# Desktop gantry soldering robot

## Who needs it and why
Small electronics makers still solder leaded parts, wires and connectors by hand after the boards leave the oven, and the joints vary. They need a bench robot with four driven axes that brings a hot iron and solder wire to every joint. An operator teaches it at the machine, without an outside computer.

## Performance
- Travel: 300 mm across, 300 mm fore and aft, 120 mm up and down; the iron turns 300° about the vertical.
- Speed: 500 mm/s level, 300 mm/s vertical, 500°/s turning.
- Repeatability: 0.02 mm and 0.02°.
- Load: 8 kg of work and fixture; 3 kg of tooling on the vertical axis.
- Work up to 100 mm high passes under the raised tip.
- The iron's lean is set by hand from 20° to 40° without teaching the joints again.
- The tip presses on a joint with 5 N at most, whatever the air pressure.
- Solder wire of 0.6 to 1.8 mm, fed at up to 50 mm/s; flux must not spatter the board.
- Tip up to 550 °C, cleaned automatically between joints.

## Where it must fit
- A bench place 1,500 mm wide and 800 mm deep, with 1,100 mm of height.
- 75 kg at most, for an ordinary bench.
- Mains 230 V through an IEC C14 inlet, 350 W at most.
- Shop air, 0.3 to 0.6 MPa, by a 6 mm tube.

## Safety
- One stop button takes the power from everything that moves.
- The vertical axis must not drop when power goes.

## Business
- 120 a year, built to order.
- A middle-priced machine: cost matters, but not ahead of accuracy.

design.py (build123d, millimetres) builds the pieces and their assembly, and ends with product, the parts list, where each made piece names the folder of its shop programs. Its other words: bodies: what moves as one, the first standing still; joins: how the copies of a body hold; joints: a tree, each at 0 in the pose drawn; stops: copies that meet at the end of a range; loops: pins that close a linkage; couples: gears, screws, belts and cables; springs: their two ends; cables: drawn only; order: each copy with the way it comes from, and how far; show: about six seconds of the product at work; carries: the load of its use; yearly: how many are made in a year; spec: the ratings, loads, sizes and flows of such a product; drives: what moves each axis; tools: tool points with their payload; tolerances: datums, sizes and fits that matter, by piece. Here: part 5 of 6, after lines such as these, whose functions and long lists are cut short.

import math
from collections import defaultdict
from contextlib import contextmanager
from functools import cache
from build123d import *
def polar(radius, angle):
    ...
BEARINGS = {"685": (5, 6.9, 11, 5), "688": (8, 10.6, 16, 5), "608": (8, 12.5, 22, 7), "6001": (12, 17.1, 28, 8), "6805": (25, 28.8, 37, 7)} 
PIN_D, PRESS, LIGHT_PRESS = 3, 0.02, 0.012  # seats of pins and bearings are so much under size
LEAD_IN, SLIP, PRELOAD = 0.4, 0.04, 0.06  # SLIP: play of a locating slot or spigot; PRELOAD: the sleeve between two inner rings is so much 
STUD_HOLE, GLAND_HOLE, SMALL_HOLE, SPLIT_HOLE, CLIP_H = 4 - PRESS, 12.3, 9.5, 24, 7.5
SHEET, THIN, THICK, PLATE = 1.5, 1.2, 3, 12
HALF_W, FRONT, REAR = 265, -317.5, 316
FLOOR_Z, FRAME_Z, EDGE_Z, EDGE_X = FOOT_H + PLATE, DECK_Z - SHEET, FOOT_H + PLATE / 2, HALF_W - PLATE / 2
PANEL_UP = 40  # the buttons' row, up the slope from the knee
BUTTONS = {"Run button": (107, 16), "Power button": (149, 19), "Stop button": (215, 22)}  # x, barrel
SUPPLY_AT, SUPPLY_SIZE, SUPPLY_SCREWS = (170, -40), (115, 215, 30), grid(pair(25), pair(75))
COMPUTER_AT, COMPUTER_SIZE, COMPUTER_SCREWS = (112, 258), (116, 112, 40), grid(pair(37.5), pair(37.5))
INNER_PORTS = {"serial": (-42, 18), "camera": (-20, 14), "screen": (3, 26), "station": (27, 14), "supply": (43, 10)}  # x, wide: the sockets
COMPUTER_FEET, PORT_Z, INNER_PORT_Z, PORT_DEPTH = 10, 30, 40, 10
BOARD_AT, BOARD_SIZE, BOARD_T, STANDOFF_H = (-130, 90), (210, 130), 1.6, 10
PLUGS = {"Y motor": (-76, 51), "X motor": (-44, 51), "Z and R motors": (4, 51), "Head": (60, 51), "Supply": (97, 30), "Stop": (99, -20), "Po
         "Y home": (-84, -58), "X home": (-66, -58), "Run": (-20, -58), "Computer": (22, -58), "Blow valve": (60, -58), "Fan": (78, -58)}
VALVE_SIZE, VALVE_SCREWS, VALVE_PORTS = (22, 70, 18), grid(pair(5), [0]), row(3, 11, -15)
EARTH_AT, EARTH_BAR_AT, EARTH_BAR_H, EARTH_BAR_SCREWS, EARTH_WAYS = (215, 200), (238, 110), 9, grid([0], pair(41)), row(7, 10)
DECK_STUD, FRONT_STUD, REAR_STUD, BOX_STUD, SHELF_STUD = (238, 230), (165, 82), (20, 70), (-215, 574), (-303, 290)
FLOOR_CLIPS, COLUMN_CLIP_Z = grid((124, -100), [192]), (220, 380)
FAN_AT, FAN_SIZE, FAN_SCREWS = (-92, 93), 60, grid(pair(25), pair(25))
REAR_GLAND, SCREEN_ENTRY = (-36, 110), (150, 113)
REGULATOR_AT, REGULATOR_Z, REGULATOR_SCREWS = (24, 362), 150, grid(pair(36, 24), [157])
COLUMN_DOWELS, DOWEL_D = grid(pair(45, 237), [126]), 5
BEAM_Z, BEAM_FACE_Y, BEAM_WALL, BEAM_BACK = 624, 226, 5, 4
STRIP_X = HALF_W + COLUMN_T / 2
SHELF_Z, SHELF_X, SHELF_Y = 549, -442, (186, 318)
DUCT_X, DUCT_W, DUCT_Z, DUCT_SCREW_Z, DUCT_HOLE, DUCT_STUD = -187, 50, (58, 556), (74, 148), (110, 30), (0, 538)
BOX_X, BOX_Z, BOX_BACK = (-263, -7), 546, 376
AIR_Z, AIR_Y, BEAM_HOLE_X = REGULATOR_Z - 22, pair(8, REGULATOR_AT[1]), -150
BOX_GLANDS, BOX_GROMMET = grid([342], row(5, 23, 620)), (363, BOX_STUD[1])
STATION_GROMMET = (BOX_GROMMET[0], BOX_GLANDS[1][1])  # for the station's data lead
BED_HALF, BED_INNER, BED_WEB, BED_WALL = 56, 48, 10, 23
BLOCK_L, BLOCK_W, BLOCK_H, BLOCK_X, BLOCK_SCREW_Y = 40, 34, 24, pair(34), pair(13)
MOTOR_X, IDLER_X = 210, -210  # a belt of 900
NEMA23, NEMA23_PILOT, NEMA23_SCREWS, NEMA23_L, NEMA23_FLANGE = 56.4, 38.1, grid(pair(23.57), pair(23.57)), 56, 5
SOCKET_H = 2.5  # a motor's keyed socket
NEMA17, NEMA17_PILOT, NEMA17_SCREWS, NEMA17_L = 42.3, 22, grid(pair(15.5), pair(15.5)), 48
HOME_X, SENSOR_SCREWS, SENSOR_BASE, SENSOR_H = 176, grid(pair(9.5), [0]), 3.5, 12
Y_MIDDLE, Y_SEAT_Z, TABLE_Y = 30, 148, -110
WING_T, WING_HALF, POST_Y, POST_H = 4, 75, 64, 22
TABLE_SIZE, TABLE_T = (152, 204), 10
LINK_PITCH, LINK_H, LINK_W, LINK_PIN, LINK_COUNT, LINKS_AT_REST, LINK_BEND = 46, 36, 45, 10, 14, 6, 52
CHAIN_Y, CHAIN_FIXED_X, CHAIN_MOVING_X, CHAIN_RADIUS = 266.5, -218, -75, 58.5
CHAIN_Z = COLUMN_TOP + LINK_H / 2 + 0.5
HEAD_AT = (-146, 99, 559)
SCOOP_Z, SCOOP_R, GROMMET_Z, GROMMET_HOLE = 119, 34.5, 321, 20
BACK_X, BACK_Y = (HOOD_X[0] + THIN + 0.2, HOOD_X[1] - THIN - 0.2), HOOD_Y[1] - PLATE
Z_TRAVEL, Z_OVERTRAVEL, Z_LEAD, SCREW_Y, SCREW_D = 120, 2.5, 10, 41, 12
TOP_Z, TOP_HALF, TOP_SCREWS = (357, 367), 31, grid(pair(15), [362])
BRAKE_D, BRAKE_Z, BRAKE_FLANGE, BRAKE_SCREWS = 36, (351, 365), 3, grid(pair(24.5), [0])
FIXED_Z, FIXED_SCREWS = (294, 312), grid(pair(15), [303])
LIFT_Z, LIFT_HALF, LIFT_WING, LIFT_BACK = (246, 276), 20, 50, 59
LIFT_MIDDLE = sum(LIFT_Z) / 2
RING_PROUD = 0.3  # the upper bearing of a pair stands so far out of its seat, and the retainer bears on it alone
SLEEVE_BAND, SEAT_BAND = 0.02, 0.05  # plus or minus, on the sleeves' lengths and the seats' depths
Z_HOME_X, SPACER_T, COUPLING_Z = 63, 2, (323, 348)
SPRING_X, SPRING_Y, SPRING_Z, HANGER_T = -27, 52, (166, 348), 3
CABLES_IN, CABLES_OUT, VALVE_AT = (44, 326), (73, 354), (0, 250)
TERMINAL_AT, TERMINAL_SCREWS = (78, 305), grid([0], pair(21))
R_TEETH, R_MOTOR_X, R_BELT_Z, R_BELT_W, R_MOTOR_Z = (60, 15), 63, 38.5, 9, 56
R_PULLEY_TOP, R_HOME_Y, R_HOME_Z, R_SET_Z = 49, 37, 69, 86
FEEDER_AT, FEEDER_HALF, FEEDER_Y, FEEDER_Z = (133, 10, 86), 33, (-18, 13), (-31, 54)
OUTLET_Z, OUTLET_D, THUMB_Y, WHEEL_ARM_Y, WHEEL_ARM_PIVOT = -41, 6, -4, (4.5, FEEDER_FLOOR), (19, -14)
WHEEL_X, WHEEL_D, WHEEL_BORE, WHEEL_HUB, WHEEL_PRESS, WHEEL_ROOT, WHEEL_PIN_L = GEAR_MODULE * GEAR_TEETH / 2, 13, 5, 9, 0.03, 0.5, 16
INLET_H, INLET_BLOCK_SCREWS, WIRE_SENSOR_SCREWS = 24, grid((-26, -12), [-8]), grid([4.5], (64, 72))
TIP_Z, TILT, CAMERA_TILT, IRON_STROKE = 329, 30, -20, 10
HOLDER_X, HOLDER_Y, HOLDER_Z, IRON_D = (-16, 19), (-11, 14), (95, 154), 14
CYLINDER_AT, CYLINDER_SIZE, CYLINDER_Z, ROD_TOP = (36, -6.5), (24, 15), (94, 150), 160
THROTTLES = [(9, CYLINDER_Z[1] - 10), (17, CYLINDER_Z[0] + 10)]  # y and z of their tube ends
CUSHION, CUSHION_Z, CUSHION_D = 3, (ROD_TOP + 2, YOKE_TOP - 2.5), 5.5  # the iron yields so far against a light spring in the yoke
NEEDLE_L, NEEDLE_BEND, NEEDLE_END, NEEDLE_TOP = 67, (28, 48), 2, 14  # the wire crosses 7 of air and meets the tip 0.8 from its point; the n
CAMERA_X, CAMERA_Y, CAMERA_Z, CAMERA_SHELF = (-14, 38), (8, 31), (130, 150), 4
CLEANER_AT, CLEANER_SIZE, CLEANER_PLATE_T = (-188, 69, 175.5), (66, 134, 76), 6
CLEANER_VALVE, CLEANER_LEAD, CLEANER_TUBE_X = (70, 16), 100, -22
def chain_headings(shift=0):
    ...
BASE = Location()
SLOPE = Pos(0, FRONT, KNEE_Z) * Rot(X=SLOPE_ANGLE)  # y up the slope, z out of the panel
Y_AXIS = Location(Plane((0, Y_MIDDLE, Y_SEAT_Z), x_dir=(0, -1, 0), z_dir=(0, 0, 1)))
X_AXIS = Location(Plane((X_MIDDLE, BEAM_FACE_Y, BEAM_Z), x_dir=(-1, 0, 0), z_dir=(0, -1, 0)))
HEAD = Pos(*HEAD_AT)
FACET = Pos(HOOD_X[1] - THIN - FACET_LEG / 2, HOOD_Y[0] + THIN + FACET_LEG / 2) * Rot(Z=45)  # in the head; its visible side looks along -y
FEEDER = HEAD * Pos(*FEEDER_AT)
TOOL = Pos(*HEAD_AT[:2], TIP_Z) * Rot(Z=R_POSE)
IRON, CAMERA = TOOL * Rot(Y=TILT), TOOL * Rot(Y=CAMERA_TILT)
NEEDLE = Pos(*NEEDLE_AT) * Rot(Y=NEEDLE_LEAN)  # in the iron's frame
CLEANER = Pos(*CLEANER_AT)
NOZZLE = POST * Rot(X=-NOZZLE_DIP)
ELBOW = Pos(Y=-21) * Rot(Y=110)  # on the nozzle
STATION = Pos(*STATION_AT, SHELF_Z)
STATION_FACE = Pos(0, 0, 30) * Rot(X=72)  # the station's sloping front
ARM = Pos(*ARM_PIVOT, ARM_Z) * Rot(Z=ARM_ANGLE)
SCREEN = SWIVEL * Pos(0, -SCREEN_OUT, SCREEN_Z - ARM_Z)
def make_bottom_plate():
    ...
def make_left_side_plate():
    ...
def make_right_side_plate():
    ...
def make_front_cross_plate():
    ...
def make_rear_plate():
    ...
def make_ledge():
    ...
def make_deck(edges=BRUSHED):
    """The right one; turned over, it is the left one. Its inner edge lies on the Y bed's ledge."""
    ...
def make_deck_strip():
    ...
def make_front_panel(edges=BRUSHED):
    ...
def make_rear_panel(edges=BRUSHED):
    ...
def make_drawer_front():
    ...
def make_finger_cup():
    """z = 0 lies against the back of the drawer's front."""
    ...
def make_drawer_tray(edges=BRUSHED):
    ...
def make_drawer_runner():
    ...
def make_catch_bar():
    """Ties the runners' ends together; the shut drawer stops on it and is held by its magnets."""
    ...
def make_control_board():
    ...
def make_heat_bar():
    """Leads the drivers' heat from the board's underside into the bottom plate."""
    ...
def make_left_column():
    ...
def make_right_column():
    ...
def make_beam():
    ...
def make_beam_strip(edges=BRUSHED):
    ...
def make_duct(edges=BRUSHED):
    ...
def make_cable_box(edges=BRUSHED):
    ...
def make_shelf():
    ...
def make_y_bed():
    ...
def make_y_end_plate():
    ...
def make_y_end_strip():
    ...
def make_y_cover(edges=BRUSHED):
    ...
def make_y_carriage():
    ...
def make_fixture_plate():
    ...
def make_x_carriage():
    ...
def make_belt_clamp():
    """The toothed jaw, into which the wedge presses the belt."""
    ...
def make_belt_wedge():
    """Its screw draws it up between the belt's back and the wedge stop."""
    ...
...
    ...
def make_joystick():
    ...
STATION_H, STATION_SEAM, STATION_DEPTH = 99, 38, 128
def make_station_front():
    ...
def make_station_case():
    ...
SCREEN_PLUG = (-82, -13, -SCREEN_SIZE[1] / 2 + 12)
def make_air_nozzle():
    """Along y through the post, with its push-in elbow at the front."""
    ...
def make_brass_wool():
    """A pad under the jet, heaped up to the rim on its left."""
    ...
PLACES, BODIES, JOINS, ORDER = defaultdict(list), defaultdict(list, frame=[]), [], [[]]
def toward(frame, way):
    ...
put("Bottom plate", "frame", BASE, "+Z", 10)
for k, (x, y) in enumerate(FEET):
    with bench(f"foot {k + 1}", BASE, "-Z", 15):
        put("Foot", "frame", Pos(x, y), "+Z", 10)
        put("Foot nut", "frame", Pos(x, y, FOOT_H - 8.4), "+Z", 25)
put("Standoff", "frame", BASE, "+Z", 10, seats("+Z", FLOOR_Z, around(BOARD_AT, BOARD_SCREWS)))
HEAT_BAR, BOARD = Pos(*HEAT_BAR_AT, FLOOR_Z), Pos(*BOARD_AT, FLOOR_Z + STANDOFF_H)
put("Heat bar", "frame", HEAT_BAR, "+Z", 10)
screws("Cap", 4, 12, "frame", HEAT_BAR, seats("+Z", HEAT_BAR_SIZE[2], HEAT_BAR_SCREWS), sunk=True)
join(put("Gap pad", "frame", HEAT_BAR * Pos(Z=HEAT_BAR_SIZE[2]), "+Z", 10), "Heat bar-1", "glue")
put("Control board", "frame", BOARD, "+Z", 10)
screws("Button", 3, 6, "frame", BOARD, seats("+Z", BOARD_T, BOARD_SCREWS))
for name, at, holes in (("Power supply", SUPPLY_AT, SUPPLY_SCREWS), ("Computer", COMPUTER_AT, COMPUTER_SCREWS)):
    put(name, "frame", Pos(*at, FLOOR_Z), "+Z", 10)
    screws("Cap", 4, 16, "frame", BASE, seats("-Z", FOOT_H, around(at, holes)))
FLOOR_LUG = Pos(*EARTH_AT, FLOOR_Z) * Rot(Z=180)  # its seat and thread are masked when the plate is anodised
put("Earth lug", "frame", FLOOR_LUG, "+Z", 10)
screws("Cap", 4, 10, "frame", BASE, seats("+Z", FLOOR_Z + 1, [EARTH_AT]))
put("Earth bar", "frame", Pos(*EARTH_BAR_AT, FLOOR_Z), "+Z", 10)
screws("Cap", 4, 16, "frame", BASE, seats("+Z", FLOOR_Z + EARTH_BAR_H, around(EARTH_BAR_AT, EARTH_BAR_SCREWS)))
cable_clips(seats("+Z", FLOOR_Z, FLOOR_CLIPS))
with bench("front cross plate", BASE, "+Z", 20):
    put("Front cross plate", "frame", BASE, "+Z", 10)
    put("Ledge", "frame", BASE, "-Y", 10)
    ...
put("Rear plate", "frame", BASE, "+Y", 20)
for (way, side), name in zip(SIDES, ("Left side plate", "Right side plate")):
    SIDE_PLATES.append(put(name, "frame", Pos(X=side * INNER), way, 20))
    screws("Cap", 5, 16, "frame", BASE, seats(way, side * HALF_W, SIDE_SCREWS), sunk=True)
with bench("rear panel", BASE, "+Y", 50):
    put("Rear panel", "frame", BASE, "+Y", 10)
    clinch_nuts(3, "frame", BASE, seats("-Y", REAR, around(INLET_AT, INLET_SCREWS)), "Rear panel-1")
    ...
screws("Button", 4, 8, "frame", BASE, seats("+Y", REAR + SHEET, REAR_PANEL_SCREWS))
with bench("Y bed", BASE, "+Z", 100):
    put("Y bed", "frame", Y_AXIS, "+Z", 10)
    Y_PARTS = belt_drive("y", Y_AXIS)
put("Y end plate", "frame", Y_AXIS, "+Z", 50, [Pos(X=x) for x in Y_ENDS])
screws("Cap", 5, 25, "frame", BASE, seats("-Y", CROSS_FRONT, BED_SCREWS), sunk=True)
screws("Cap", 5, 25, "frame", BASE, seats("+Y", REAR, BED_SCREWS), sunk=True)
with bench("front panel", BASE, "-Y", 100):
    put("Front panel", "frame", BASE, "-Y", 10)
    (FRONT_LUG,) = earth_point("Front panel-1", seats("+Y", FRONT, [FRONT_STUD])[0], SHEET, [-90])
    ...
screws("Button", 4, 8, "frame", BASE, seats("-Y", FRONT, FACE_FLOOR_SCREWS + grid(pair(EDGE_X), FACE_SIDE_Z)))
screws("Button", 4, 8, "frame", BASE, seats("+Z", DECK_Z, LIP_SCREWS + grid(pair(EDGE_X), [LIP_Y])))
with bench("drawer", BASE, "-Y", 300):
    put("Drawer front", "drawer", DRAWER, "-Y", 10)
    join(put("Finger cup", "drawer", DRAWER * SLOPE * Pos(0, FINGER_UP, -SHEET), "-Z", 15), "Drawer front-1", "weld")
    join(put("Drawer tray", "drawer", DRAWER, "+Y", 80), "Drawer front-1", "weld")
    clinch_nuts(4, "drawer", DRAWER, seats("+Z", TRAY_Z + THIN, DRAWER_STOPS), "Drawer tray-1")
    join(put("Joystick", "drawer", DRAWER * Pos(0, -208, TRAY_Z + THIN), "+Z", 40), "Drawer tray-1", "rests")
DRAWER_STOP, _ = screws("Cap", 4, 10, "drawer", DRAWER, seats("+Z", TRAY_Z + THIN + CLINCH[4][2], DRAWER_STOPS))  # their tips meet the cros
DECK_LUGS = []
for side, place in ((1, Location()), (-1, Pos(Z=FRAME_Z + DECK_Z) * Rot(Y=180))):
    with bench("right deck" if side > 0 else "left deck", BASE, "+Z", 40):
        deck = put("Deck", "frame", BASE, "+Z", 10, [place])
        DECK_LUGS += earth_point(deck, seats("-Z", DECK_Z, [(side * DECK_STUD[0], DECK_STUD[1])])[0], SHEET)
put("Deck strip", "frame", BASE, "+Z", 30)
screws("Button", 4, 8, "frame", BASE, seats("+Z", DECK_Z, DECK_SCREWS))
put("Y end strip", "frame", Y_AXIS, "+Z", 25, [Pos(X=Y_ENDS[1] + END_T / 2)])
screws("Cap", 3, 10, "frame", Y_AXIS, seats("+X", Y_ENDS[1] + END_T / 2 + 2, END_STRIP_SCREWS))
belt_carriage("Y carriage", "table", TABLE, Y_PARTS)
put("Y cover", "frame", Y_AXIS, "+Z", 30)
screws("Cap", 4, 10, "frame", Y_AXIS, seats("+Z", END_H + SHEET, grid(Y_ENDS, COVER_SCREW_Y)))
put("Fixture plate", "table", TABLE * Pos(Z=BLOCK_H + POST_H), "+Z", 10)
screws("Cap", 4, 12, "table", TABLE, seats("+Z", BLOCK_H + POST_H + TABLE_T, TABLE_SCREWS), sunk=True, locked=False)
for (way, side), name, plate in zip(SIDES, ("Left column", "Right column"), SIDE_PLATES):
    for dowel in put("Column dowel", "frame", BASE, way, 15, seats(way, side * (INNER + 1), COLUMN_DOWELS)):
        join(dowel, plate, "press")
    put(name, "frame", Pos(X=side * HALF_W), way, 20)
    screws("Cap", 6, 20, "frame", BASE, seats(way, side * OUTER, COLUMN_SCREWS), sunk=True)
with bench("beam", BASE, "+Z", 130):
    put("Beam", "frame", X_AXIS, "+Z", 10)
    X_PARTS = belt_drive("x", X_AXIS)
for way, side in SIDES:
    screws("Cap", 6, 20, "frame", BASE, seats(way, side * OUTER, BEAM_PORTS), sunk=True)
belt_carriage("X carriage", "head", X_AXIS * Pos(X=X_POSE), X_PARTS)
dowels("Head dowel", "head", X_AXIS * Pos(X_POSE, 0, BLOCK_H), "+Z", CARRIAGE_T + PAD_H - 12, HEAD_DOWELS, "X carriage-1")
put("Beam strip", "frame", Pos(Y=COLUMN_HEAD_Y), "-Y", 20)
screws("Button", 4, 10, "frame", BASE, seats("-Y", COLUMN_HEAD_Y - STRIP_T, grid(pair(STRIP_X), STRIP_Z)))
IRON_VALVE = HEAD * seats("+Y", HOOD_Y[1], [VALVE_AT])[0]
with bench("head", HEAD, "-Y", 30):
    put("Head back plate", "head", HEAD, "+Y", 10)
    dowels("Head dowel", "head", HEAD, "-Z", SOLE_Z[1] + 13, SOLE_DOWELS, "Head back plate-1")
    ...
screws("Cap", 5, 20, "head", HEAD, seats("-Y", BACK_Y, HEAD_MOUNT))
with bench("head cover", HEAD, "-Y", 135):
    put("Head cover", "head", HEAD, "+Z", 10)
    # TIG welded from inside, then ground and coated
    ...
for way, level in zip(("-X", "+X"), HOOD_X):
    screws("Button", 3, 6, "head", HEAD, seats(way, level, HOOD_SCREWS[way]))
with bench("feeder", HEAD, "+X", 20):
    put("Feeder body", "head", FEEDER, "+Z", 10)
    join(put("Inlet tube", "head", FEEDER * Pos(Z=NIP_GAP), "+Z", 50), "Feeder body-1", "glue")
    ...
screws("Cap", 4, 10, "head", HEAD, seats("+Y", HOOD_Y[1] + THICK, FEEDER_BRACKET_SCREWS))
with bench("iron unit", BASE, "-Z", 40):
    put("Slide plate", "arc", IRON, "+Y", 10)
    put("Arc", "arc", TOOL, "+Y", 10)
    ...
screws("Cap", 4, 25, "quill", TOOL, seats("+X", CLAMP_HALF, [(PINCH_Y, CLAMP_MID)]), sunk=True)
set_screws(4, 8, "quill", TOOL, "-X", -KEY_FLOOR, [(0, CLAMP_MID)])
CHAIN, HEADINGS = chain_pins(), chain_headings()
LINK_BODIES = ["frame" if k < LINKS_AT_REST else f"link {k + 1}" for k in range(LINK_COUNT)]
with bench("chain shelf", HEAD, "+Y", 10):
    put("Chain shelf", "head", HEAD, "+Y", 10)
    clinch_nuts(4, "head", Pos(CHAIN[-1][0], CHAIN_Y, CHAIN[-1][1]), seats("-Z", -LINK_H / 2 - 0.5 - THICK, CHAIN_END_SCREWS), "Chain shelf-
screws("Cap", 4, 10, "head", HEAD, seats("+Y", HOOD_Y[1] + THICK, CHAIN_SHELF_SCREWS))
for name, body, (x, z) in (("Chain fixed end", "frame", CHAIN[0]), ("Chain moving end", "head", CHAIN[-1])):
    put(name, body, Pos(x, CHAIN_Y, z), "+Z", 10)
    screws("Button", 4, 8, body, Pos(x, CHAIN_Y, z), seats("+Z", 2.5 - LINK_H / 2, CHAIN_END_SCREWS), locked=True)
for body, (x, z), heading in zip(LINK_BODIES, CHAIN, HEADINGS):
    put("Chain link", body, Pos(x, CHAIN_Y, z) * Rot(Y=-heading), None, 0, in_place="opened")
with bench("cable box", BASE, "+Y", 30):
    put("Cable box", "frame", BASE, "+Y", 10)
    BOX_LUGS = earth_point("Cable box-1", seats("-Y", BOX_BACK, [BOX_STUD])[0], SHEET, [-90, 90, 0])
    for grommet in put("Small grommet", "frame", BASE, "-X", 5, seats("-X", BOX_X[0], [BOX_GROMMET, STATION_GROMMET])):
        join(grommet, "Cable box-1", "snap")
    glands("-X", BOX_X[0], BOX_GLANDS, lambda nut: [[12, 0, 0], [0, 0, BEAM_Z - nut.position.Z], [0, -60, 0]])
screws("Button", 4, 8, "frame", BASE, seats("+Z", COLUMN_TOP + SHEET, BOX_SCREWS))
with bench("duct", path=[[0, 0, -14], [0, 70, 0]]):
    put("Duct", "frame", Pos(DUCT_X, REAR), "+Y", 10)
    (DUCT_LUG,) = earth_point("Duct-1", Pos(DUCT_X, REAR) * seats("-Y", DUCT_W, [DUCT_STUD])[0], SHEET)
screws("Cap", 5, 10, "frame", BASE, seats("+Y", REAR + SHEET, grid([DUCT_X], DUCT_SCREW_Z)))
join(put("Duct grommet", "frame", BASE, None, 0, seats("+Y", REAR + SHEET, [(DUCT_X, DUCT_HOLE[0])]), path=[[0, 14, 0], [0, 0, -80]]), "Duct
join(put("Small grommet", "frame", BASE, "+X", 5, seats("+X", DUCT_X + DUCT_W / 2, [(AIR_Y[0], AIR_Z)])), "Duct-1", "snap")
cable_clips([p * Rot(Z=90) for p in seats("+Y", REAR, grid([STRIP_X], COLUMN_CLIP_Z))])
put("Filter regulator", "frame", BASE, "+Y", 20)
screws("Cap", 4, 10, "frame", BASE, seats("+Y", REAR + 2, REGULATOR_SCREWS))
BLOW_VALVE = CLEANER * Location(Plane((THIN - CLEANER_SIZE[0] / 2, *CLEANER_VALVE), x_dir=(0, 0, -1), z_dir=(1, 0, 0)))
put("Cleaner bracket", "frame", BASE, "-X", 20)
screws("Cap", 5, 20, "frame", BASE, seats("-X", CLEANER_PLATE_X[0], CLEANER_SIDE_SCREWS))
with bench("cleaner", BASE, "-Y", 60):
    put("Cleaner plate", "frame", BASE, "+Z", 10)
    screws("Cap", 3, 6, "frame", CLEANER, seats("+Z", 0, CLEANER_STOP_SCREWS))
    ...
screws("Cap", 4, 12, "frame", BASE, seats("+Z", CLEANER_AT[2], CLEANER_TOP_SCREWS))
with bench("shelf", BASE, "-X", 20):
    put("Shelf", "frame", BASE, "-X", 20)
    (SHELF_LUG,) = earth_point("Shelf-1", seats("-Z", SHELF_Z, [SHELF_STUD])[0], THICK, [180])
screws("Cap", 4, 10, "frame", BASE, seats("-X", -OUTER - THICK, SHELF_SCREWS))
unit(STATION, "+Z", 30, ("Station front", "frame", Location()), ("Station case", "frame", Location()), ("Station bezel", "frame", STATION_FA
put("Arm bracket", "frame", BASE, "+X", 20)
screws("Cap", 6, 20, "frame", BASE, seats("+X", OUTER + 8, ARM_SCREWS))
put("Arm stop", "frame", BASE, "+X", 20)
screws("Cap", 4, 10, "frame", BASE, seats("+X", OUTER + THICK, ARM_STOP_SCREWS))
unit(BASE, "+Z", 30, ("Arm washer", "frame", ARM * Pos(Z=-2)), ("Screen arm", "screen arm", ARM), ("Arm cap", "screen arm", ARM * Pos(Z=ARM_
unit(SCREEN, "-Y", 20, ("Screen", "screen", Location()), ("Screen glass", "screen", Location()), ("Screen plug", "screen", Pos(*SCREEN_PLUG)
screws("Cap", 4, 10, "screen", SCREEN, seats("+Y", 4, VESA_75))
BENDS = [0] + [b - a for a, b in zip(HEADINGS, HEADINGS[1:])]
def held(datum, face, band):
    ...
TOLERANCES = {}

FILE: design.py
for kind, size, span, housing, y in (("Screw", "608", FIXED_Z, "Fixed bearing block", SCREW_Y), ("Shaft", "6001", LIFT_Z, "Z carriage", 0)):
    inner, outer, length = BEARINGS[size][0] / 2 + 1, BEARINGS[size][2] / 2 - 1, between_bearings(size, span)
    TOLERANCES[f"{kind} sleeve"] = held([inner, 0, 0], [inner, 0, length - PRELOAD], SLEEVE_BAND)
    TOLERANCES[f"{kind} outer sleeve"] = held([outer, 0, 0], [outer, 0, length], SLEEVE_BAND)
    TOLERANCES[housing] = held([outer + 3, y, span[1] - RING_PROUD], [outer, y, span[0]], SEAT_BAND)


# ================================================================ Cables and air
# 230 V, 1.6 A: inlet with switch, fuse and filter -> power supply, and -> soldering station (24 V 150 W and the sensor, to the iron)
# Earth: inlet -> earth bar -> by a lead each: the bottom plate, a stud on each deck, on the front and rear panels and on the cable box, and from there shelf and duct; the station earths the tip
# 24 V, limited to 13 A, in leads of 1.5 mm2: -> control board (6.3 A fuse); -> computer (0.7 A) with the camera (USB, 5 V 0.4 A) and the screen (0.4 A)
# Data: computer -> soldering station, which takes each point's temperature and reports when the tip has it
# 24 V motor rail, behind a soft-start transistor and a relay in series; each of the stop button's two NC contacts opens one of them,
#   and the rail comes back only when the power button is pressed, which also switches it off:
#   Y motor and X motor, 2 A: a driver and a 4-core lead each; Z motor, 2 A, and R motor, 1.5 A: a driver each, one 8-core chain cable to the head's terminal block
#   feed motor, 1.5 A: a driver, 4 cores of the 14-core head cable; iron valve, 0.1 A, and Z brake, 0.2 A: a MOSFET and 2 cores of it each; blow valve, 0.1 A: a MOSFET and its own lead
# 24 V, always on: fan, 0.1 A, on a MOSFET
# 5 V, 0.5 A, from the board's converter: home sensors of Y and X (3-core leads), of Z and R, and the wire sensor (6 cores of the head cable)
# 3.3 V, 0.2 A: both controllers; run and power buttons (2-core leads) on their inputs; serial lead to the computer
# Plugs on the board: JST VH for the supply, XH for motors, head, home sensors, valve and fan, PH for the buttons and the serial lead; those that fit each other have like pins
# The chain cables are plugged in at the board and threaded from there; their ferruled ends pass the glands and go into the head's terminal block
# Air, 0.3 to 0.6 MPa: filter regulator -> iron valve -> both throttles of the cylinder, which lifts the iron when the valve has no current; -> blow valve -> nozzle
GREY, DARK, CLEAR, BLUE, EARTH = "#85878a plastic", "black rubber", "#e4e4e6 plastic", "#1e8fe6 plastic", "#7fb52a plastic"
CABLES = []


def spot(frame, x=0, y=0, z=0):
    return (frame * Pos(x, y, z)).position


def laid(body, frame, d, *corners):
    """Straight runs between corners, each rounded to 3.3 diameters."""
    points = [c if isinstance(c, Vector) else spot(frame, *c) for c in corners]
    ways = [(b - a).normalized() for a, b in zip(points, points[1:])]
    through = [(body, points[0], ways[0])]
    for corner, before, after in zip(points[1:], ways, ways[1:]):
        reach = 3.3 * d * math.tan(math.radians(before.get_angle(after)) / 2)
        through += [(body, corner - before * reach, before), (body, corner + after * reach, after)]
    through.append((body, points[-1], ways[-1]))
    return [p for p, last in zip(through, [None] + through) if not last or (p[1] - last[1]).dot(p[2]) > 0.3]


def hung(body, frame, *points):
    """A free loop through the points."""
    return [(body, spot(frame, *p), None) for p in points]


def mouth(body, frame, way, *place):
    """A point where the cable runs along way."""
    return [(body, spot(frame, *place), Vector(toward(frame, way)))]


def cable(d, finish, through):
    points = [p for _, p, _ in through]
    ways = [way if way is not None else ((points[k] - points[k - 1]).normalized() + (points[k + 1] - points[k]).normalized()).normalized() for k, (_, _, way) in enumerate(through)]
    CABLES.append({"d": d, "finish": finish, "through": [[body, [round(v, 2) for v in p], [round(v, 4) for v in way]] for (body, p, _), way in zip(through, ways)]})


def lead(d, finish, body, frame, *corners):
    cable(d, finish, laid(body, frame, d, *corners))


def plug(name, z):
    """Up from a plug of the control board."""
    x, y, top = spot(BOARD, *PLUGS[name], BOARD_T)
    return [(x, y, top), (x, y, z)]


def up_duct(lane, start, z):
    """Through the rear plate and up the duct, in one of six lanes or between them."""
    a, b = (0, 0) if lane is None else polar(8, 60 * lane)
    x, low = DUCT_X + a, DUCT_HOLE[0] + b
    return [*start(low), (x, 215, low), (x, BOX_GLANDS[0][0] - b, low), (x, BOX_GLANDS[0][0], z)]


def through_chain(y):
    links = [Pos(x, CHAIN_Y + y, z) * Rot(Y=-heading) for (x, z), heading in zip(CHAIN, HEADINGS)]
    return mouth("frame", links[0], "+X", -40, 0, 3) + [p for body, link in zip(LINK_BODIES, links) for p in mouth(body, link, "+X", LINK_PITCH / 2)]


def to_head(d, finish, corners, gland, lane, head):
    """From the base out of one of the box's glands, and through the chain to the head."""
    (y, z), top = BOX_GLANDS[gland], CHAIN_Z + 10
    bow = max((top - z) / 2, 32)
    loop = hung("frame", BASE, (-312 - bow, y - 20 - 2 * gland, (z + top) / 2), (-322, CHAIN_Y + lane + 14, top - 2))
    cable(d, finish, laid("frame", BASE, d, *corners, (-305, y, z)) + loop + through_chain(lane) + head)


def off_chain(d, lane, *corners):
    y, z = CHAIN_Y + lane - HEAD_AT[1], CHAIN[-1][1] - HEAD_AT[2]
    return laid("head", HEAD, d, (CHAIN_MOVING_X - HEAD_AT[0], y, z), (corners[0][0], y, z), (corners[0][0], y, corners[0][2]), *corners[1:])


def into_head(a, b):
    return [(CABLES_IN[0] + a, 120, CABLES_IN[1] + b), (CABLES_IN[0] + a, 25, CABLES_IN[1] + b)]


GROMMET = HEAD * FACET * Pos(Z=GROMMET_Z)
# The wrap is 650 long and the solder tube 430, for Z and R at their ends together
BUNDLE = [("head", (-58, 32, 866)), ("head", (-48, -44, 828)), ("head", (-28, -116, 767)), ("head", (5, -115, 679)), ("lift", (24, -52, 604)), ("lift", (18, 57, 548)), ("arc", (-22, 136, 527))]


def in_bundle(k):
    """Corners up to the grommet, and the way down the spiral wrap, for its lead k."""
    a, b = polar(3.4, 90 * k)
    return [spot(GROMMET, a, 28, b), spot(GROMMET, a, -4, b)], [(body, Vector(p) + Vector(0, a, b), None) for body, p in BUNDLE]


# ---------------------------------------------------------------- Mains and 24 V
INLET_BACK, TERMINALS = REAR + SHEET - 40, (SUPPLY_AT[1] + SUPPLY_SIZE[1] / 2 - 7, FLOOR_Z + SUPPLY_SIZE[2] - 14)
COMPUTER_FACE, COMPUTER_Z = COMPUTER_AT[1] - COMPUTER_SIZE[1] / 2, FLOOR_Z + INNER_PORT_Z


def from_supply(x, z):
    return [(x, *TERMINALS), (x, TERMINALS[0], z)]


def from_computer(port):
    x = COMPUTER_AT[0] + INNER_PORTS[port][0]
    return [(x, COMPUTER_FACE + PORT_DEPTH, COMPUTER_Z), (x, COMPUTER_FACE - 30, COMPUTER_Z)]


lead(6.5, DARK, "frame", BASE, *from_supply(205, 93), (205, INLET_BACK, 93))
lead(6, DARK, "frame", BASE, *from_supply(135, 100), *plug("Supply", 100)[::-1])
lead(6, DARK, "frame", BASE, *from_supply(155, COMPUTER_Z), from_computer("supply")[0])
STATION_BACK = spot(STATION, 0, STATION_DEPTH, BOX_GLANDS[0][1] - SHELF_Z)
y, low = FLOOR_CLIPS[0][1], FLOOR_Z + CLIP_H
lead(6, DARK, "frame", BASE, *up_duct(0, lambda z: [(193, INLET_BACK, z), (193, y, z), (193, y, low), (-150, y, low), (-150, y, z)], BOX_GLANDS[0][1]), (STATION_BACK.X, *BOX_GLANDS[0]), STATION_BACK)
STATION_PORT = spot(STATION, -25, STATION_DEPTH, STATION_GROMMET[1] - SHELF_Z)  # for its data lead
y, over = COMPUTER_FACE - 45, STATION_GROMMET[1] + 11
lead(4, GREY, "frame", BASE, *up_duct(1.5, lambda z: [*from_computer("station"), (100, y, z), (DUCT_X, y, z)], over)[:-1], (DUCT_X, REAR + 10, over),
     (DUCT_X - 28, STATION_GROMMET[0], over), (BOX_X[0] + 20, *STATION_GROMMET), (STATION_PORT.X, *STATION_GROMMET), STATION_PORT)


# ---------------------------------------------------------------- Earth
def from_bar(way, z):
    x, y = EARTH_BAR_AT[0], EARTH_BAR_AT[1] + EARTH_WAYS[way]
    return [(x, y, FLOOR_Z + EARTH_BAR_H - 1), (x, y, z)]


def into_lug(lug, straight):
    return [spot(lug, 0, 15 + straight, 2), spot(lug, 0, 15, 2)]


lead(3, EARTH, "frame", BASE, (208, INLET_BACK, 76), (208, 255, 76), (EARTH_BAR_AT[0], 225, 76), *from_bar(5, 76)[::-1])
lead(3, EARTH, "frame", BASE, *from_bar(6, 68), (EARTH_AT[0], 148, 68), *into_lug(FLOOR_LUG, 15))
lead(3, EARTH, "frame", BASE, *from_bar(0, FRONT_STUD[1]), (EARTH_BAR_AT[0], -165, FRONT_STUD[1]), (205, -205, FRONT_STUD[1]), *into_lug(FRONT_LUG, 25))
lead(3, EARTH, "frame", BASE, *up_duct(None, lambda z: [*from_bar(1, z), (-110, EARTH_BAR_AT[1] + EARTH_WAYS[1], z)], BOX_STUD[1]), *into_lug(BOX_LUGS[0], 13))
lead(3, EARTH, "frame", BASE, *from_bar(2, REAR_STUD[1]), (-15, EARTH_BAR_AT[1] + EARTH_WAYS[2], REAR_STUD[1]), *into_lug(REAR_LUG, 20))
lead(3, EARTH, "frame", BASE, *from_bar(3, 128), (-DECK_STUD[0], EARTH_BAR_AT[1] + EARTH_WAYS[3], 128), *into_lug(DECK_LUGS[1], 30))
lead(3, EARTH, "frame", BASE, *from_bar(4, 120), *into_lug(DECK_LUGS[0], 30))
lead(3, EARTH, "frame", BASE, *into_lug(DUCT_LUG, 49)[::-1], *into_lug(BOX_LUGS[2], 13))
cable(3, EARTH, mouth("frame", BOX_LUGS[1], "+Y", 0, 15, 2) + mouth("frame", BASE, "-X", BOX_X[0], *BOX_GROMMET) + hung("frame", BASE, (-296, 356, 556)) + mouth("frame", SHELF_LUG, "-Y", 0, 32, 2) + mouth("frame", SHELF_LUG, "-Y", 0, 15, 2))

# ---------------------------------------------------------------- In the base
SOCKET = (MOTOR_X - NEMA23 / 2 - SOCKET_H, 0, 5 - NEMA23_L - BED_WEB)
Y_SOCKET, X_SOCKET, Y_HOME, X_HOME = spot(Y_AXIS, *SOCKET), spot(X_AXIS, *SOCKET), spot(Y_AXIS, HOME_X), spot(X_AXIS, HOME_X)
lead(5, GREY, "frame", BASE, *plug("Y motor", Y_SOCKET.Z), (0, -60, Y_SOCKET.Z), Y_SOCKET)
lead(3, GREY, "frame", BASE, *plug("Y home", 98), (0, Y_HOME.Y, 98), Y_HOME)
lead(5, GREY, "frame", BASE, *up_duct(3, lambda z: plug("X motor", z), 590), (BEAM_HOLE_X - 3, 345, BEAM_Z), (BEAM_HOLE_X - 3, X_SOCKET.Y, BEAM_Z), X_SOCKET)
lead(3, GREY, "frame", BASE, *up_duct(2, lambda z: plug("X home", z), 580), (BEAM_HOLE_X + 4, 340, BEAM_Z), (BEAM_HOLE_X + 4, 262, BEAM_Z), (X_HOME.X, 262, BEAM_Z), X_HOME)
lead(4, GREY, "frame", BASE, *from_computer("serial"), *plug("Computer", COMPUTER_Z)[::-1])
lead(3, DARK, "frame", BASE, *plug("Fan", 84), (-45, 270, 84), (-45, REAR - 8, 84), (FAN_AT[0] + FAN_SIZE / 2, REAR - 8, 84))

for name, depth in (("Run", 32), ("Power", 32), ("Stop", 48)):
    x = BUTTONS[name + " button"][0]
    knee = spot(SLOPE, x, PANEL_UP, -62)
    lead(3.5, GREY, "frame", BASE, spot(SLOPE, x, PANEL_UP, -depth), knee, (x, -190, knee.Z), *plug(name, knee.Z)[::-1])

# ---------------------------------------------------------------- Screen and tip cleaner
x, z = SCREEN_ENTRY
cable(5, GREY, laid("frame", BASE, 5, *from_computer("screen"), (x, COMPUTER_FACE - 30, z), (x, REAR + 50, z), (x + 30, REAR + 22, z + 38), (STRIP_X, REAR + CLIP_H, z + 38), (STRIP_X, REAR + CLIP_H, 400))
      + hung("frame", BASE, (300, 308, 455), (362, 250, 476)) + hung("screen arm", ARM, (52, 10, -14)) + mouth("screen arm", ARM, "+X", 100, 0, 8) + mouth("screen arm", ARM, "+X", 200, 0, 8)
      + hung("screen arm", ARM, (243, -8, -12)) + hung("screen", BASE, (499, -6, 470), (468, 10, 464)) + mouth("screen", SCREEN * Pos(*SCREEN_PLUG), "+Z", 0, 0, -27))
x, z = REAR_GLAND
cable(4, GREY, laid("frame", BASE, 4, *plug("Blow valve", z), (x, 270, z), (x, REAR + 62, z), (-60, REAR + 62, 145)) + hung("frame", BASE, (-80, 335, 184), (-98, 250, 211), (-122, 182, 202))
      + mouth("frame", CLEANER, "-X", CLEANER_SIZE[0] / 2 + 2, CLEANER_LEAD, CLEANER_VALVE[1]) + mouth("frame", BLOW_VALVE, "-Z", 0, CLEANER_LEAD - CLEANER_VALVE[0], VALVE_SIZE[2] - 1))
AIR_OUT = REGULATOR_AT[0] - 34
cable(6, BLUE, mouth("frame", BASE, "-X", AIR_OUT, AIR_Y[1], AIR_Z) + hung("frame", BASE, (-80, 364, 136), (-115, 328, 178), (-122, 230, 213), (-122, 160, 202))
      + mouth("frame", CLEANER, "-X", CLEANER_SIZE[0] / 2 + 3, CLEANER_VALVE[0] + VALVE_PORTS[2], CLEANER_VALVE[1]) + mouth("frame", BLOW_VALVE, "-Z", 0, VALVE_PORTS[2], VALVE_SIZE[2] + 8))
cable(4, CLEAR, mouth("frame", BLOW_VALVE, "-Y", 0, -VALVE_SIZE[1] / 2 - 4, VALVE_SIZE[2] / 2) + mouth("frame", CLEANER, "-Y", CLEANER_TUBE_X, -3, CLEANER_VALVE[1])
      + hung("frame", BASE, (-198, 42, 194), (-182, 22, 216), (-177, 16, 246)) + mouth("frame", NOZZLE * ELBOW, "-Z", 0, 0, 22))

# ---------------------------------------------------------------- Through the chain
TERMINAL_X, TERMINAL_Z = TERMINAL_AT
TERMINAL_FACE, TERMINAL_TOP, TERMINAL_FOOT = BACK_Y - 18, TERMINAL_Z + 16, TERMINAL_Z - 16
VALVE_FITTINGS = [spot(IRON_VALVE, 0, y, VALVE_SIZE[2] + 8) for y in VALVE_PORTS]
to_head(6, GREY, up_duct(4, lambda z: plug("Z and R motors", z), BOX_GLANDS[1][1]), 1, -6, off_chain(6, -6, *into_head(2, -9), (TERMINAL_X, 25, TERMINAL_Z - 12), (TERMINAL_X, TERMINAL_FACE, TERMINAL_Z - 12)))
to_head(6, GREY, up_duct(5, lambda z: plug("Head", z), BOX_GLANDS[2][1]), 2, 1, off_chain(6, 1, *into_head(3, 9), (TERMINAL_X + 2, 25, TERMINAL_Z + 4), (TERMINAL_X + 2, TERMINAL_FACE, TERMINAL_Z + 4)))
inside, wrap = in_bundle(0)
to_head(4, DARK, up_duct(1, lambda z: [*from_computer("camera"), (60, COMPUTER_FACE - 30, z), (-160, COMPUTER_FACE - 30, z)], BOX_GLANDS[3][1]), 3, 7,
        off_chain(4, 7, *into_head(8, 0), *inside) + wrap + hung("arc", IRON, (16, 22, 212), (8, 52, 188), (-10, 51, 146)) + hung("arc", TOOL, (33, 40, 142)) + mouth("arc", CAMERA, "-X", CAMERA_X[1], 20, 140))
to_head(4, CLEAR, [(AIR_OUT, AIR_Y[0], AIR_Z), (DUCT_X + 12, AIR_Y[0], AIR_Z), (DUCT_X + 12, *BOX_GLANDS[4])], 4, 12.5,
        off_chain(4, 12.5, (36, 0, 305), (0, 140, 305), VALVE_FITTINGS[0] + Vector(0, 30, 0), VALVE_FITTINGS[0]))
inside, wrap = in_bundle(1)
cable(5, DARK, mouth("frame", STATION * STATION_FACE, "+Z", -50, 17, 20) + hung("frame", BASE, (-402, 118, 609), (-380, 104, 588), (-404, 132, 562), (-456, 168, 570), (-464, 235, 606), (-410, 284, 663), (-340, 272, 704))
      + through_chain(-12.5) + off_chain(5, -12.5, *into_head(-1, 1), *inside) + wrap + mouth("iron", IRON, "-Z", 0, 0, HOLDER_Z[1] + 34))

# ---------------------------------------------------------------- On the head
for k, (y, z) in enumerate(THROTTLES):
    inside, wrap = in_bundle(2 + k)
    fitting, (entry, behind) = VALVE_FITTINGS[1 + k], into_head(-8, 8 * k - 4)
    start = [fitting, fitting + Vector(0, 16 + 6 * k, 0), (16, 126 + 6 * k, 300), (entry[0], 126 + 6 * k, entry[2]), behind]
    cable(4, CLEAR, laid("head", HEAD, 4, *start, *inside) + wrap + hung("arc", IRON, (24, y, 200)) + mouth("arc", IRON, "-Z", CYLINDER_AT[0], y, 165) + mouth("arc", IRON, "-Z", CYLINDER_AT[0], y, z + 3.5))
cable(13, DARK, mouth("head", GROMMET, "-Y", 0, -4, 0) + [(body, Vector(p), None) for body, p in BUNDLE[:-1]] + [("arc", Vector(BUNDLE[-1][1]), Vector(-0.8, 0.55, -0.25).normalized())])


def out_of_head(a, b, y):
    """From the terminal block's top, out of the back plate."""
    x, z = CABLES_OUT[0] + a, CABLES_OUT[1] + b
    return [(x, TERMINAL_FACE + 4 - b / 2, TERMINAL_TOP), (x, TERMINAL_FACE + 4 - b / 2, z), (x, y, z)]


Z_SOCKET_Z = TOP_Z[1] + NEMA23_L - 5
R_SOCKET = (R_MOTOR_X, NEMA17 / 2 + SOCKET_H, R_MOTOR_Z + NEMA17_L - 5)
FEED_SOCKET = spot(FEEDER, -WHEEL_X, FEEDER_Y[1] + NEMA17_L - 5, NEMA17 / 2 + SOCKET_H)
WIRE_SENSOR = spot(FEEDER, 6, -9, FEEDER_Z[1] + INLET_H)
lead(4, DARK, "head", HEAD, *out_of_head(-2, 4, 102), (0, 102, Z_SOCKET_Z), (0, SCREW_Y + NEMA23 / 2 + SOCKET_H, Z_SOCKET_Z))
lead(4, DARK, "head", HEAD, *out_of_head(4, 2, 104), (84, 104, 306), (110, 84, 296), (111, 68, 200), FEED_SOCKET + Vector(0, 0, 30), FEED_SOCKET)
lead(2.5, DARK, "head", HEAD, *out_of_head(3, -4, 98), (86, 98, 300), (108, 80, 290), (108, 64, 215), (139, 64, 200), WIRE_SENSOR + Vector(0, 0, 20), WIRE_SENSOR)
lead(2.5, DARK, "head", HEAD, *out_of_head(-4, -3, 94), (-22, 94, 345), (-22, 93, 228), (2 - VALVE_SIZE[0] / 2, 93, 228))
lead(2.5, DARK, "head", HEAD, (12, 33, BRAKE_Z[0]), (12, 33, 342), (TERMINAL_X - 6, 33, 342), (TERMINAL_X - 6, 33, TERMINAL_Z + 13), (TERMINAL_X - 6, TERMINAL_FACE, TERMINAL_Z + 13))
lead(4, DARK, "head", HEAD, (TERMINAL_X, 57, TERMINAL_FOOT), (TERMINAL_X, 57, 122), (R_MOTOR_X, 50, R_SOCKET[2]), R_SOCKET)
lead(2.5, GREY, "head", HEAD, (Z_HOME_X, BACK_Y - 2, LIFT_MIDDLE + 13), (Z_HOME_X - 4, BACK_Y - 5, TERMINAL_Z - 6), (TERMINAL_X - 9, 62, TERMINAL_Z - 6))
lead(2.5, GREY, "head", HEAD, (13, R_HOME_Y - 2, R_HOME_Z), (30, R_HOME_Y - 2, R_HOME_Z), (50, 52, 80), (84, 60, 100), (84, 60, TERMINAL_FOOT))
cable(3, CLEAR, mouth("head", FEEDER, "-Z", 0, 0, OUTLET_Z - 26) + hung("head", BASE, (-15, 92, 544)) + hung("lift", BASE, (-22, 28, 506), (-28, 6, 470), (-40, 46, 446))
      + hung("iron", IRON, (45, -36, 171), (5, -25, 171), (-24, -16, 158), (-33, -5, 132)) + mouth("iron", IRON * NEEDLE, "-Z", 0, 0, NEEDLE_TOP + 7))  # the solder wire's tube


def travel(start, end, seconds):
    count = max(math.ceil(abs(end.get("x", 0) - start.get("x", 0)) / 40), 1)
    steps = []
    for k in range(1, count + 1):
        move = {name: start.get(name, 0) + (value - start.get(name, 0)) * k / count for name, value in end.items()}
        headings = chain_headings(move["x"])
        free = (LINKS_AT_REST + 1, LINK_COUNT - 3)
        move |= {LINK_BODIES[n]: headings[n] - headings[n - 1] - BENDS[n] for n in range(LINKS_AT_REST, LINK_COUNT) if n not in free}
        steps.append({"move": {name: round(value, 2) for name, value in move.items()}, "seconds": round(seconds / count, 2), "steady": count > 1})
    return steps


def solder(fed):
    return [{"move": {"iron": 0}, "seconds": 0.2}, {"move": {"feed": fed}, "seconds": 0.5}, {"move": {"iron": IRON_STROKE, "feed": fed - 20}, "seconds": 0.2}]


FIRST, SECOND = {"x": 110, "y": 190, "z": -100, "r": -30, "iron": IRON_STROKE}, {"x": 190, "y": 250, "z": -100, "r": -120}
DOWN_Z = Y_SEAT_Z + BLOCK_H + POST_H + TABLE_T + 6 - TIP_Z
SHOW = [*travel({}, FIRST, 1.4), {"move": {"z": DOWN_Z}, "seconds": 0.3}, *solder(160), {"move": {"z": FIRST["z"]}, "seconds": 0.2},
        *travel(FIRST, SECOND, 0.8), {"move": {"z": DOWN_Z}, "seconds": 0.3}, *solder(300), *travel(SECOND | {"z": DOWN_Z}, dict.fromkeys(SECOND, 0), 1.4)]


def copies(name, piece):
    return [place * piece for place in PLACES[name]]


if __name__ == "__main__":
    assembly = Compound(children=[
        *copies("Bottom plate", make_bottom_plate()),  # Bottom plate
        *copies("Foot", make_foot()),  # Foot
        *copies("Foot nut", hex_nut(10, 16, 8.4)),  # Foot nut
        *copies("Standoff", make_standoff()),  # Standoff
        *copies("Heat bar", make_heat_bar()),  # Heat bar
        *copies("Gap pad", make_gap_pad()),  # Gap pad
        *copies("Control board", make_control_board()),  # Control board
        *copies("Button screw M3x6", button_screw(3, 6)),  # Button screw M3x6
        *copies("Power supply", make_supply()),  # Power supply
        *copies("Cap screw M4x16", cap_screw(4, 16)),  # Cap screw M4x16
        *copies("Computer", make_computer()),  # Computer
        *copies("Earth lug", make_earth_lug()),  # Earth lug
        *copies("Cap screw M4x10", cap_screw(4, 10)),  # Cap screw M4x10
        *copies("Earth bar", make_earth_bar()),  # Earth bar
        *copies("Cable clip", make_cable_clip()),  # Cable clip
        *copies("Button screw M4x8", button_screw(4, 8)),  # Button screw M4x8
        *copies("Front cross plate", make_front_cross_plate()),  # Front cross plate
        *copies("Ledge", make_ledge()),  # Ledge
        *copies("Cap screw M4x25", cap_screw(4, 25)),  # Cap screw M4x25
        *copies("Drawer runner", make_drawer_runner()),  # Drawer runner
        *copies("Cap screw M3x20", cap_screw(3, 20)),  # Cap screw M3x20
        *copies("Catch bar", make_catch_bar()),  # Catch bar
        *copies("Magnet", make_magnet()),  # Magnet
        *copies("Cap screw M3x12", cap_screw(3, 12)),  # Cap screw M3x12
        *copies("Rear plate", make_rear_plate()),  # Rear plate
        *copies("Left side plate", make_left_side_plate()),  # Left side plate
        *copies("Cap screw M5x16", cap_screw(5, 16)),  # Cap screw M5x16
        *copies("Right side plate", make_right_side_plate()),  # Right side plate
        *copies("Rear panel", make_rear_panel()),  # Rear panel
        *copies("Clinch nut M3", clinch_nut(3)),  # Clinch nut M3
        *copies("Earth stud", make_earth_stud()),  # Earth stud
        *copies("Earth nut", hex_nut(4, 7, 3.2)),  # Earth nut
        *copies("Fan", make_fan()),  # Fan
        *copies("Button screw M4x10", button_screw(4, 10)),  # Button screw M4x10
        *copies("Mains inlet", make_mains_inlet()),  # Mains inlet
        *copies("Gland", make_gland()),  # Gland
        *copies("Gland nut", hex_nut(12, 18, 6)),  # Gland nut
        *copies("Y bed", make_y_bed()),  # Y bed
        *copies("Large motor", make_large_motor()),  # Large motor
        *copies("Large rotor", make_large_rotor()),  # Large rotor
        *copies("Drive pulley", make_drive_pulley()),  # Drive pulley
        *copies("Set screw M4x5, thread lock", set_screw(4, 5)),  # Set screw M4x5, thread lock
        *copies("Cap screw M4x12, thread lock", cap_screw(4, 12)),  # Cap screw M4x12, thread lock
        *copies("Rail", make_rail()),  # Rail
        *copies("Cap screw M4x16, thread lock", cap_screw(4, 16)),  # Cap screw M4x16, thread lock
        *copies("Guide block", make_guide_block()),  # Guide block
        *copies("End buffer", buffer(20)),  # End buffer
        *copies("Home sensor", make_home_sensor()),  # Home sensor
        *copies("Button screw M3x10, thread lock", button_screw(3, 10)),  # Button screw M3x10, thread lock
        *copies("Tension anchor", make_tension_anchor()),  # Tension anchor
        *copies("Idler slide", make_idler_slide()),  # Idler slide
        *copies("Hexagon screw M4x25", hexagon_screw(4, 25)),  # Hexagon screw M4x25
        *copies("Idler", make_idler()),  # Idler
        *copies("Inner ring 685", inner_ring("685")),  # Inner ring 685
        *copies("Outer ring 685", outer_ring("685")),  # Outer ring 685
        *copies("Idler spacer", make_idler_spacer()),  # Idler spacer
        *copies("Idler collar", make_idler_collar()),  # Idler collar
        *copies("Cap screw M5x25, thread lock", cap_screw(5, 25)),  # Cap screw M5x25, thread lock
        *copies("Axis belt", make_axis_belt()),  # Axis belt
        *copies("Y end plate", make_y_end_plate()),  # Y end plate
        *copies("Cap screw M5x25", cap_screw(5, 25)),  # Cap screw M5x25
        *copies("Front panel", make_front_panel()),  # Front panel
        *copies("Stop legend", sleeve(22.3, 60, 1)),  # Stop legend
        *copies("Run button", push_button(BUTTONS["Run button"][1])),  # Run button
        *copies("Run button nut", hex_nut(16, 19, 3.5)),  # Run button nut
        *copies("Power button", push_button(BUTTONS["Power button"][1])),  # Power button
        *copies("Power button nut", hex_nut(19, 22, 3.5)),  # Power button nut
        *copies("Stop button", make_stop_button()),  # Stop button
        *copies("Stop button nut", hex_nut(22, 26, 3.5)),  # Stop button nut
        *copies("Drawer front", make_drawer_front()),  # Drawer front
        *copies("Finger cup", make_finger_cup()),  # Finger cup
        *copies("Drawer tray", make_drawer_tray()),  # Drawer tray
        *copies("Clinch nut M4", clinch_nut(4)),  # Clinch nut M4
        *copies("Joystick", make_joystick()),  # Joystick
        *copies("Cap screw M4x10, thread lock", cap_screw(4, 10)),  # Cap screw M4x10, thread lock
        *copies("Deck", make_deck()),  # Deck
        *copies("Deck strip", make_deck_strip()),  # Deck strip
        *copies("Y end strip", make_y_end_strip()),  # Y end strip
        *copies("Cap screw M3x10", cap_screw(3, 10)),  # Cap screw M3x10
        *copies("Y carriage", make_y_carriage()),  # Y carriage
        *copies("Long pin", dowel_pin(PIN_D, 24)),  # Long pin
        *copies("Belt clamp", make_belt_clamp()),  # Belt clamp
        *copies("Wedge stop", make_wedge_stop()),  # Wedge stop
        *copies("Belt wedge", make_belt_wedge()),  # Belt wedge
        *copies("Cap screw M3x12, thread lock", cap_screw(3, 12)),  # Cap screw M3x12, thread lock
        *copies("Y cover", make_y_cover()),  # Y cover
        *copies("Fixture plate", make_fixture_plate()),  # Fixture plate
        *copies("Cap screw M4x12", cap_screw(4, 12)),  # Cap screw M4x12
        *copies("Column dowel", dowel_pin(DOWEL_D, 20)),  # Column dowel
        *copies("Head dowel", dowel_pin(DOWEL_D, 20)),  # Head dowel
        *copies("Dowel", dowel_pin(PIN_D, 8)),  # Dowel
        *copies("Left column", make_left_column()),  # Left column
        *copies("Cap screw M6x20", cap_screw(6, 20)),  # Cap screw M6x20
        *copies("Right column", make_right_column()),  # Right column
        *copies("Beam", make_beam()),  # Beam
        *copies("X carriage", make_x_carriage()),  # X carriage
        *copies("Beam strip", make_beam_strip()),  # Beam strip
        *copies("Head back plate", make_head_back_plate()),  # Head back plate
        *copies("Z rail", make_z_rail()),  # Z rail
        *copies("Cap screw M3x10, thread lock", cap_screw(3, 10)),  # Cap screw M3x10, thread lock
        *copies("Z block", make_z_block()),  # Z block
        *copies("Z buffer", buffer(12)),  # Z buffer
        *copies("Valve", air_valve(VALVE_PORTS)),  # Valve
        *copies("Cap screw M3x20, thread lock", cap_screw(3, 20)),  # Cap screw M3x20, thread lock
        *copies("Terminal block", make_terminal_block()),  # Terminal block
        *copies("Floating bearing block", make_floating_bearing_block()),  # Floating bearing block
        *copies("Stop pin", dowel_pin(DOWEL_D, 20)),  # Stop pin
        *copies("Inner ring 688", inner_ring("688")),  # Inner ring 688
        *copies("Outer ring 688", outer_ring("688")),  # Outer ring 688
        *copies("Z carriage", make_z_carriage()),  # Z carriage
        *copies("Inner ring 6001", inner_ring("6001")),  # Inner ring 6001
        *copies("Outer ring 6001", outer_ring("6001")),  # Outer ring 6001
        *copies("Shaft outer sleeve", make_shaft_outer_sleeve()),  # Shaft outer sleeve
        *copies("Shaft sleeve", make_shaft_sleeve()),  # Shaft sleeve
        *copies("Shaft retainer", make_shaft_retainer()),  # Shaft retainer
        *copies("Button screw M3x6, thread lock", button_screw(3, 6)),  # Button screw M3x6, thread lock
        *copies("Short pin", dowel_pin(PIN_D, 14)),  # Short pin
        *copies("Spring hanger", make_spring_hanger()),  # Spring hanger
        *copies("Button screw M3x8, thread lock", button_screw(3, 8)),  # Button screw M3x8, thread lock
        *copies("Ball screw", make_ball_screw()),  # Ball screw
        *copies("Ball nut", make_ball_nut()),  # Ball nut
        *copies("Fixed bearing block", make_fixed_bearing_block()),  # Fixed bearing block
        *copies("Inner ring 608", inner_ring("608")),  # Inner ring 608
        *copies("Outer ring 608", outer_ring("608")),  # Outer ring 608
        *copies("Screw outer sleeve", make_screw_outer_sleeve()),  # Screw outer sleeve
        *copies("Screw sleeve", make_screw_sleeve()),  # Screw sleeve
        *copies("Screw retainer", make_screw_retainer()),  # Screw retainer
        *copies("Screw spacer", make_screw_spacer()),  # Screw spacer
        *copies("Screw nut, thread lock", hex_nut(8, 13, 4)),  # Screw nut, thread lock
        *copies("Coupling", make_coupling()),  # Coupling
        *copies("Z motor plate", make_z_motor_plate()),  # Z motor plate
        *copies("Brake", make_brake()),  # Brake
        *copies("Brake disc", make_brake_disc()),  # Brake disc
        *copies("Set screw M3x6, thread lock", set_screw(3, 6)),  # Set screw M3x6, thread lock
        *copies("Balance spring", make_balance_spring()),  # Balance spring
        *copies("Upper spring post", spring_post(BACK_Y - SPRING_Y, 8)),  # Upper spring post
        *copies("Lower spring post", spring_post(LIFT_BACK - SPRING_Y, HANGER_T)),  # Lower spring post
        *copies("Cap screw M5x20, thread lock", cap_screw(5, 20)),  # Cap screw M5x20, thread lock
        *copies("Head bottom plate", make_head_bottom_plate()),  # Head bottom plate
        *copies("Spline housing", make_spline_housing()),  # Spline housing
        *copies("Inner ring 6805", inner_ring("6805")),  # Inner ring 6805
        *copies("Outer ring 6805", outer_ring("6805")),  # Outer ring 6805
        *copies("Hub sleeve", make_hub_sleeve()),  # Hub sleeve
        *copies("Spline hub", make_spline_hub()),  # Spline hub
        *copies("Large R pulley", make_large_r_pulley()),  # Large R pulley
        *copies("Set screw M3x8, thread lock", set_screw(3, 8)),  # Set screw M3x8, thread lock
        *copies("Hub nut", make_hub_nut()),  # Hub nut
        *copies("Spline shaft", make_spline_shaft()),  # Spline shaft
        *copies("Spline nut", make_spline_nut()),  # Spline nut
        *copies("Set screw M4x6, thread lock", set_screw(4, 6)),  # Set screw M4x6, thread lock
        *copies("R motor bracket", make_r_motor_bracket()),  # R motor bracket
        *copies("Small motor", make_small_motor()),  # Small motor
        *copies("Small rotor", make_small_rotor()),  # Small rotor
        *copies("Small R pulley", make_small_r_pulley()),  # Small R pulley
        *copies("Set screw M3x4, thread lock", set_screw(3, 4)),  # Set screw M3x4, thread lock
        *copies("R belt", make_r_belt()),  # R belt
        *copies("Shaft spacer", make_shaft_spacer()),  # Shaft spacer
        *copies("Shaft nut, thread lock", hex_nut(12, 18, 6)),  # Shaft nut, thread lock
        *copies("Head cover", make_head_cover()),  # Head cover

        *copies("Cover facet", make_cover_facet()),  # Cover facet
        *copies("Cover top", make_cover_top()),  # Cover top
        *copies("Grommet", make_grommet()),  # Grommet
        *copies("Feeder body", make_feeder_body()),  # Feeder body
        *copies("Inlet tube", make_inlet_tube()),  # Inlet tube
        *copies("Feed wheel", make_feed_wheel()),  # Feed wheel
        *copies("Feed gear", make_feed_gear()),  # Feed gear
        *copies("Wheel arm", make_wheel_arm()),  # Wheel arm
        *copies("Button screw M3x8", button_screw(3, 8)),  # Button screw M3x8
        *copies("Piercing wheel", make_piercing_wheel()),  # Piercing wheel
        *copies("Wheel pin", make_wheel_pin()),  # Wheel pin
        *copies("Thumb screw", make_thumb_screw()),  # Thumb screw
        *copies("Lock nut", hex_nut(4, 7, 3.2)),  # Lock nut
        *copies("Outlet fitting", make_outlet_fitting()),  # Outlet fitting
        *copies("Set screw M4x12", set_screw(4, 12)),  # Set screw M4x12
        *copies("Inlet block", make_inlet_block()),  # Inlet block
        *copies("Cap screw M3x25, thread lock", cap_screw(3, 25)),  # Cap screw M3x25, thread lock
        *copies("Wire sensor", make_wire_sensor()),  # Wire sensor
        *copies("Cap screw M3x25", cap_screw(3, 25)),  # Cap screw M3x25
        *copies("Feeder lid", make_feeder_lid()),  # Feeder lid
        *copies("Feeder spacer", make_feeder_spacer()),  # Feeder spacer
        *copies("Spool stand", make_spool_stand()),  # Spool stand
        *copies("Cap screw M4x40, thread lock", cap_screw(4, 40)),  # Cap screw M4x40, thread lock
        *copies("Spindle flange", make_spindle_flange()),  # Spindle flange
        *copies("Spindle", make_spindle()),  # Spindle
        *copies("Cap screw M6x20, thread lock", cap_screw(6, 20)),  # Cap screw M6x20, thread lock
        *copies("Feeder bracket", make_feeder_bracket()),  # Feeder bracket
        *copies("Button screw M4x8, thread lock", button_screw(4, 8)),  # Button screw M4x8, thread lock
        *copies("Slide plate", make_slide_plate()),  # Slide plate
        *copies("Arc", make_arc()),  # Arc
        *copies("Iron holder", make_iron_holder()),  # Iron holder
        *copies("Iron rail", make_iron_rail()),  # Iron rail
        *copies("Cap screw M3x8, thread lock", cap_screw(3, 8)),  # Cap screw M3x8, thread lock
        *copies("Iron block", make_iron_block()),  # Iron block
        *copies("Needle ring", make_needle_ring()),  # Needle ring
        *copies("Button screw M3x12, thread lock", button_screw(3, 12)),  # Button screw M3x12, thread lock
        *copies("Feed needle", make_feed_needle()),  # Feed needle
        *copies("Needle nut", make_needle_nut()),  # Needle nut
        *copies("Tube fitting", make_tube_fitting()),  # Tube fitting
        *copies("Soldering iron", make_soldering_iron()),  # Soldering iron
        *copies("Holder cap", make_holder_cap()),  # Holder cap
        *copies("Cylinder pad", make_cylinder_pad()),  # Cylinder pad
        *copies("Cylinder", make_cylinder()),  # Cylinder
        *copies("Piston rod", make_piston_rod()),  # Piston rod
        *copies("Cap screw M3x45, thread lock", cap_screw(3, 45)),  # Cap screw M3x45, thread lock
        *copies("Yoke", make_yoke()),  # Yoke
        *copies("Cushion spring", sleeve(CUSHION_D - 0.6, CUSHION_D, CUSHION_Z[1] - CUSHION_Z[0])),  # Cushion spring
        *copies("Cushion screw", make_cushion_screw()),  # Cushion screw
        *copies("Camera", make_camera()),  # Camera
        *copies("Camera bracket", make_camera_bracket()),  # Camera bracket
        *copies("Button screw M3x10", button_screw(3, 10)),  # Button screw M3x10
        *copies("Arc hanger", make_arc_hanger()),  # Arc hanger
        *copies("Lock plate", make_lock_plate()),  # Lock plate
        *copies("Button screw M4x25", button_screw(4, 25)),  # Button screw M4x25
        *copies("Clamp link", make_clamp_link()),  # Clamp link
        *copies("Shaft clamp", make_shaft_clamp()),  # Shaft clamp
        *copies("Cap screw M4x25, thread lock", cap_screw(4, 25)),  # Cap screw M4x25, thread lock
        *copies("Set screw M4x8, thread lock", set_screw(4, 8)),  # Set screw M4x8, thread lock
        *copies("Chain shelf", make_chain_shelf()),  # Chain shelf
        *copies("Chain fixed end", chain_end(False)),  # Chain fixed end
        *copies("Chain moving end", chain_end(True)),  # Chain moving end
        *copies("Chain link", make_chain_link()),  # Chain link
        *copies("Cable box", make_cable_box()),  # Cable box
        *copies("Small grommet", ring_grommet(6.4, SMALL_HOLE, 12)),  # Small grommet
        *copies("Duct", make_duct()),  # Duct
        *copies("Cap screw M5x10", cap_screw(5, 10)),  # Cap screw M5x10
        *copies("Duct grommet", ring_grommet(24, DUCT_HOLE[1], 35)),  # Duct grommet
        *copies("Split grommet", ring_grommet(10, SPLIT_HOLE, 29)),  # Split grommet
        *copies("Filter regulator", make_regulator()),  # Filter regulator
        *copies("Cleaner bracket", make_cleaner_bracket()),  # Cleaner bracket
        *copies("Cap screw M5x20", cap_screw(5, 20)),  # Cap screw M5x20
        *copies("Cleaner plate", make_cleaner_plate()),  # Cleaner plate
        *copies("Cap screw M3x6", cap_screw(3, 6)),  # Cap screw M3x6
        *copies("Cleaner box", make_cleaner_box()),  # Cleaner box
        *copies("Cleaner side", make_cleaner_side()),  # Cleaner side
        *copies("Blow valve", air_valve(VALVE_PORTS[2:])),  # Blow valve
        *copies("Nozzle block", make_nozzle_block()),  # Nozzle block
        *copies("Waste tray", make_waste_tray()),  # Waste tray
        *copies("Cleaner shroud", make_cleaner_shroud()),  # Cleaner shroud
        *copies("Brass wool", make_brass_wool()),  # Brass wool
        *copies("Nozzle post", make_nozzle_post()),  # Nozzle post
        *copies("Air nozzle", make_air_nozzle()),  # Air nozzle
        *copies("Shelf", make_shelf()),  # Shelf
        *copies("Station front", make_station_front()),  # Station front
        *copies("Station case", make_station_case()),  # Station case
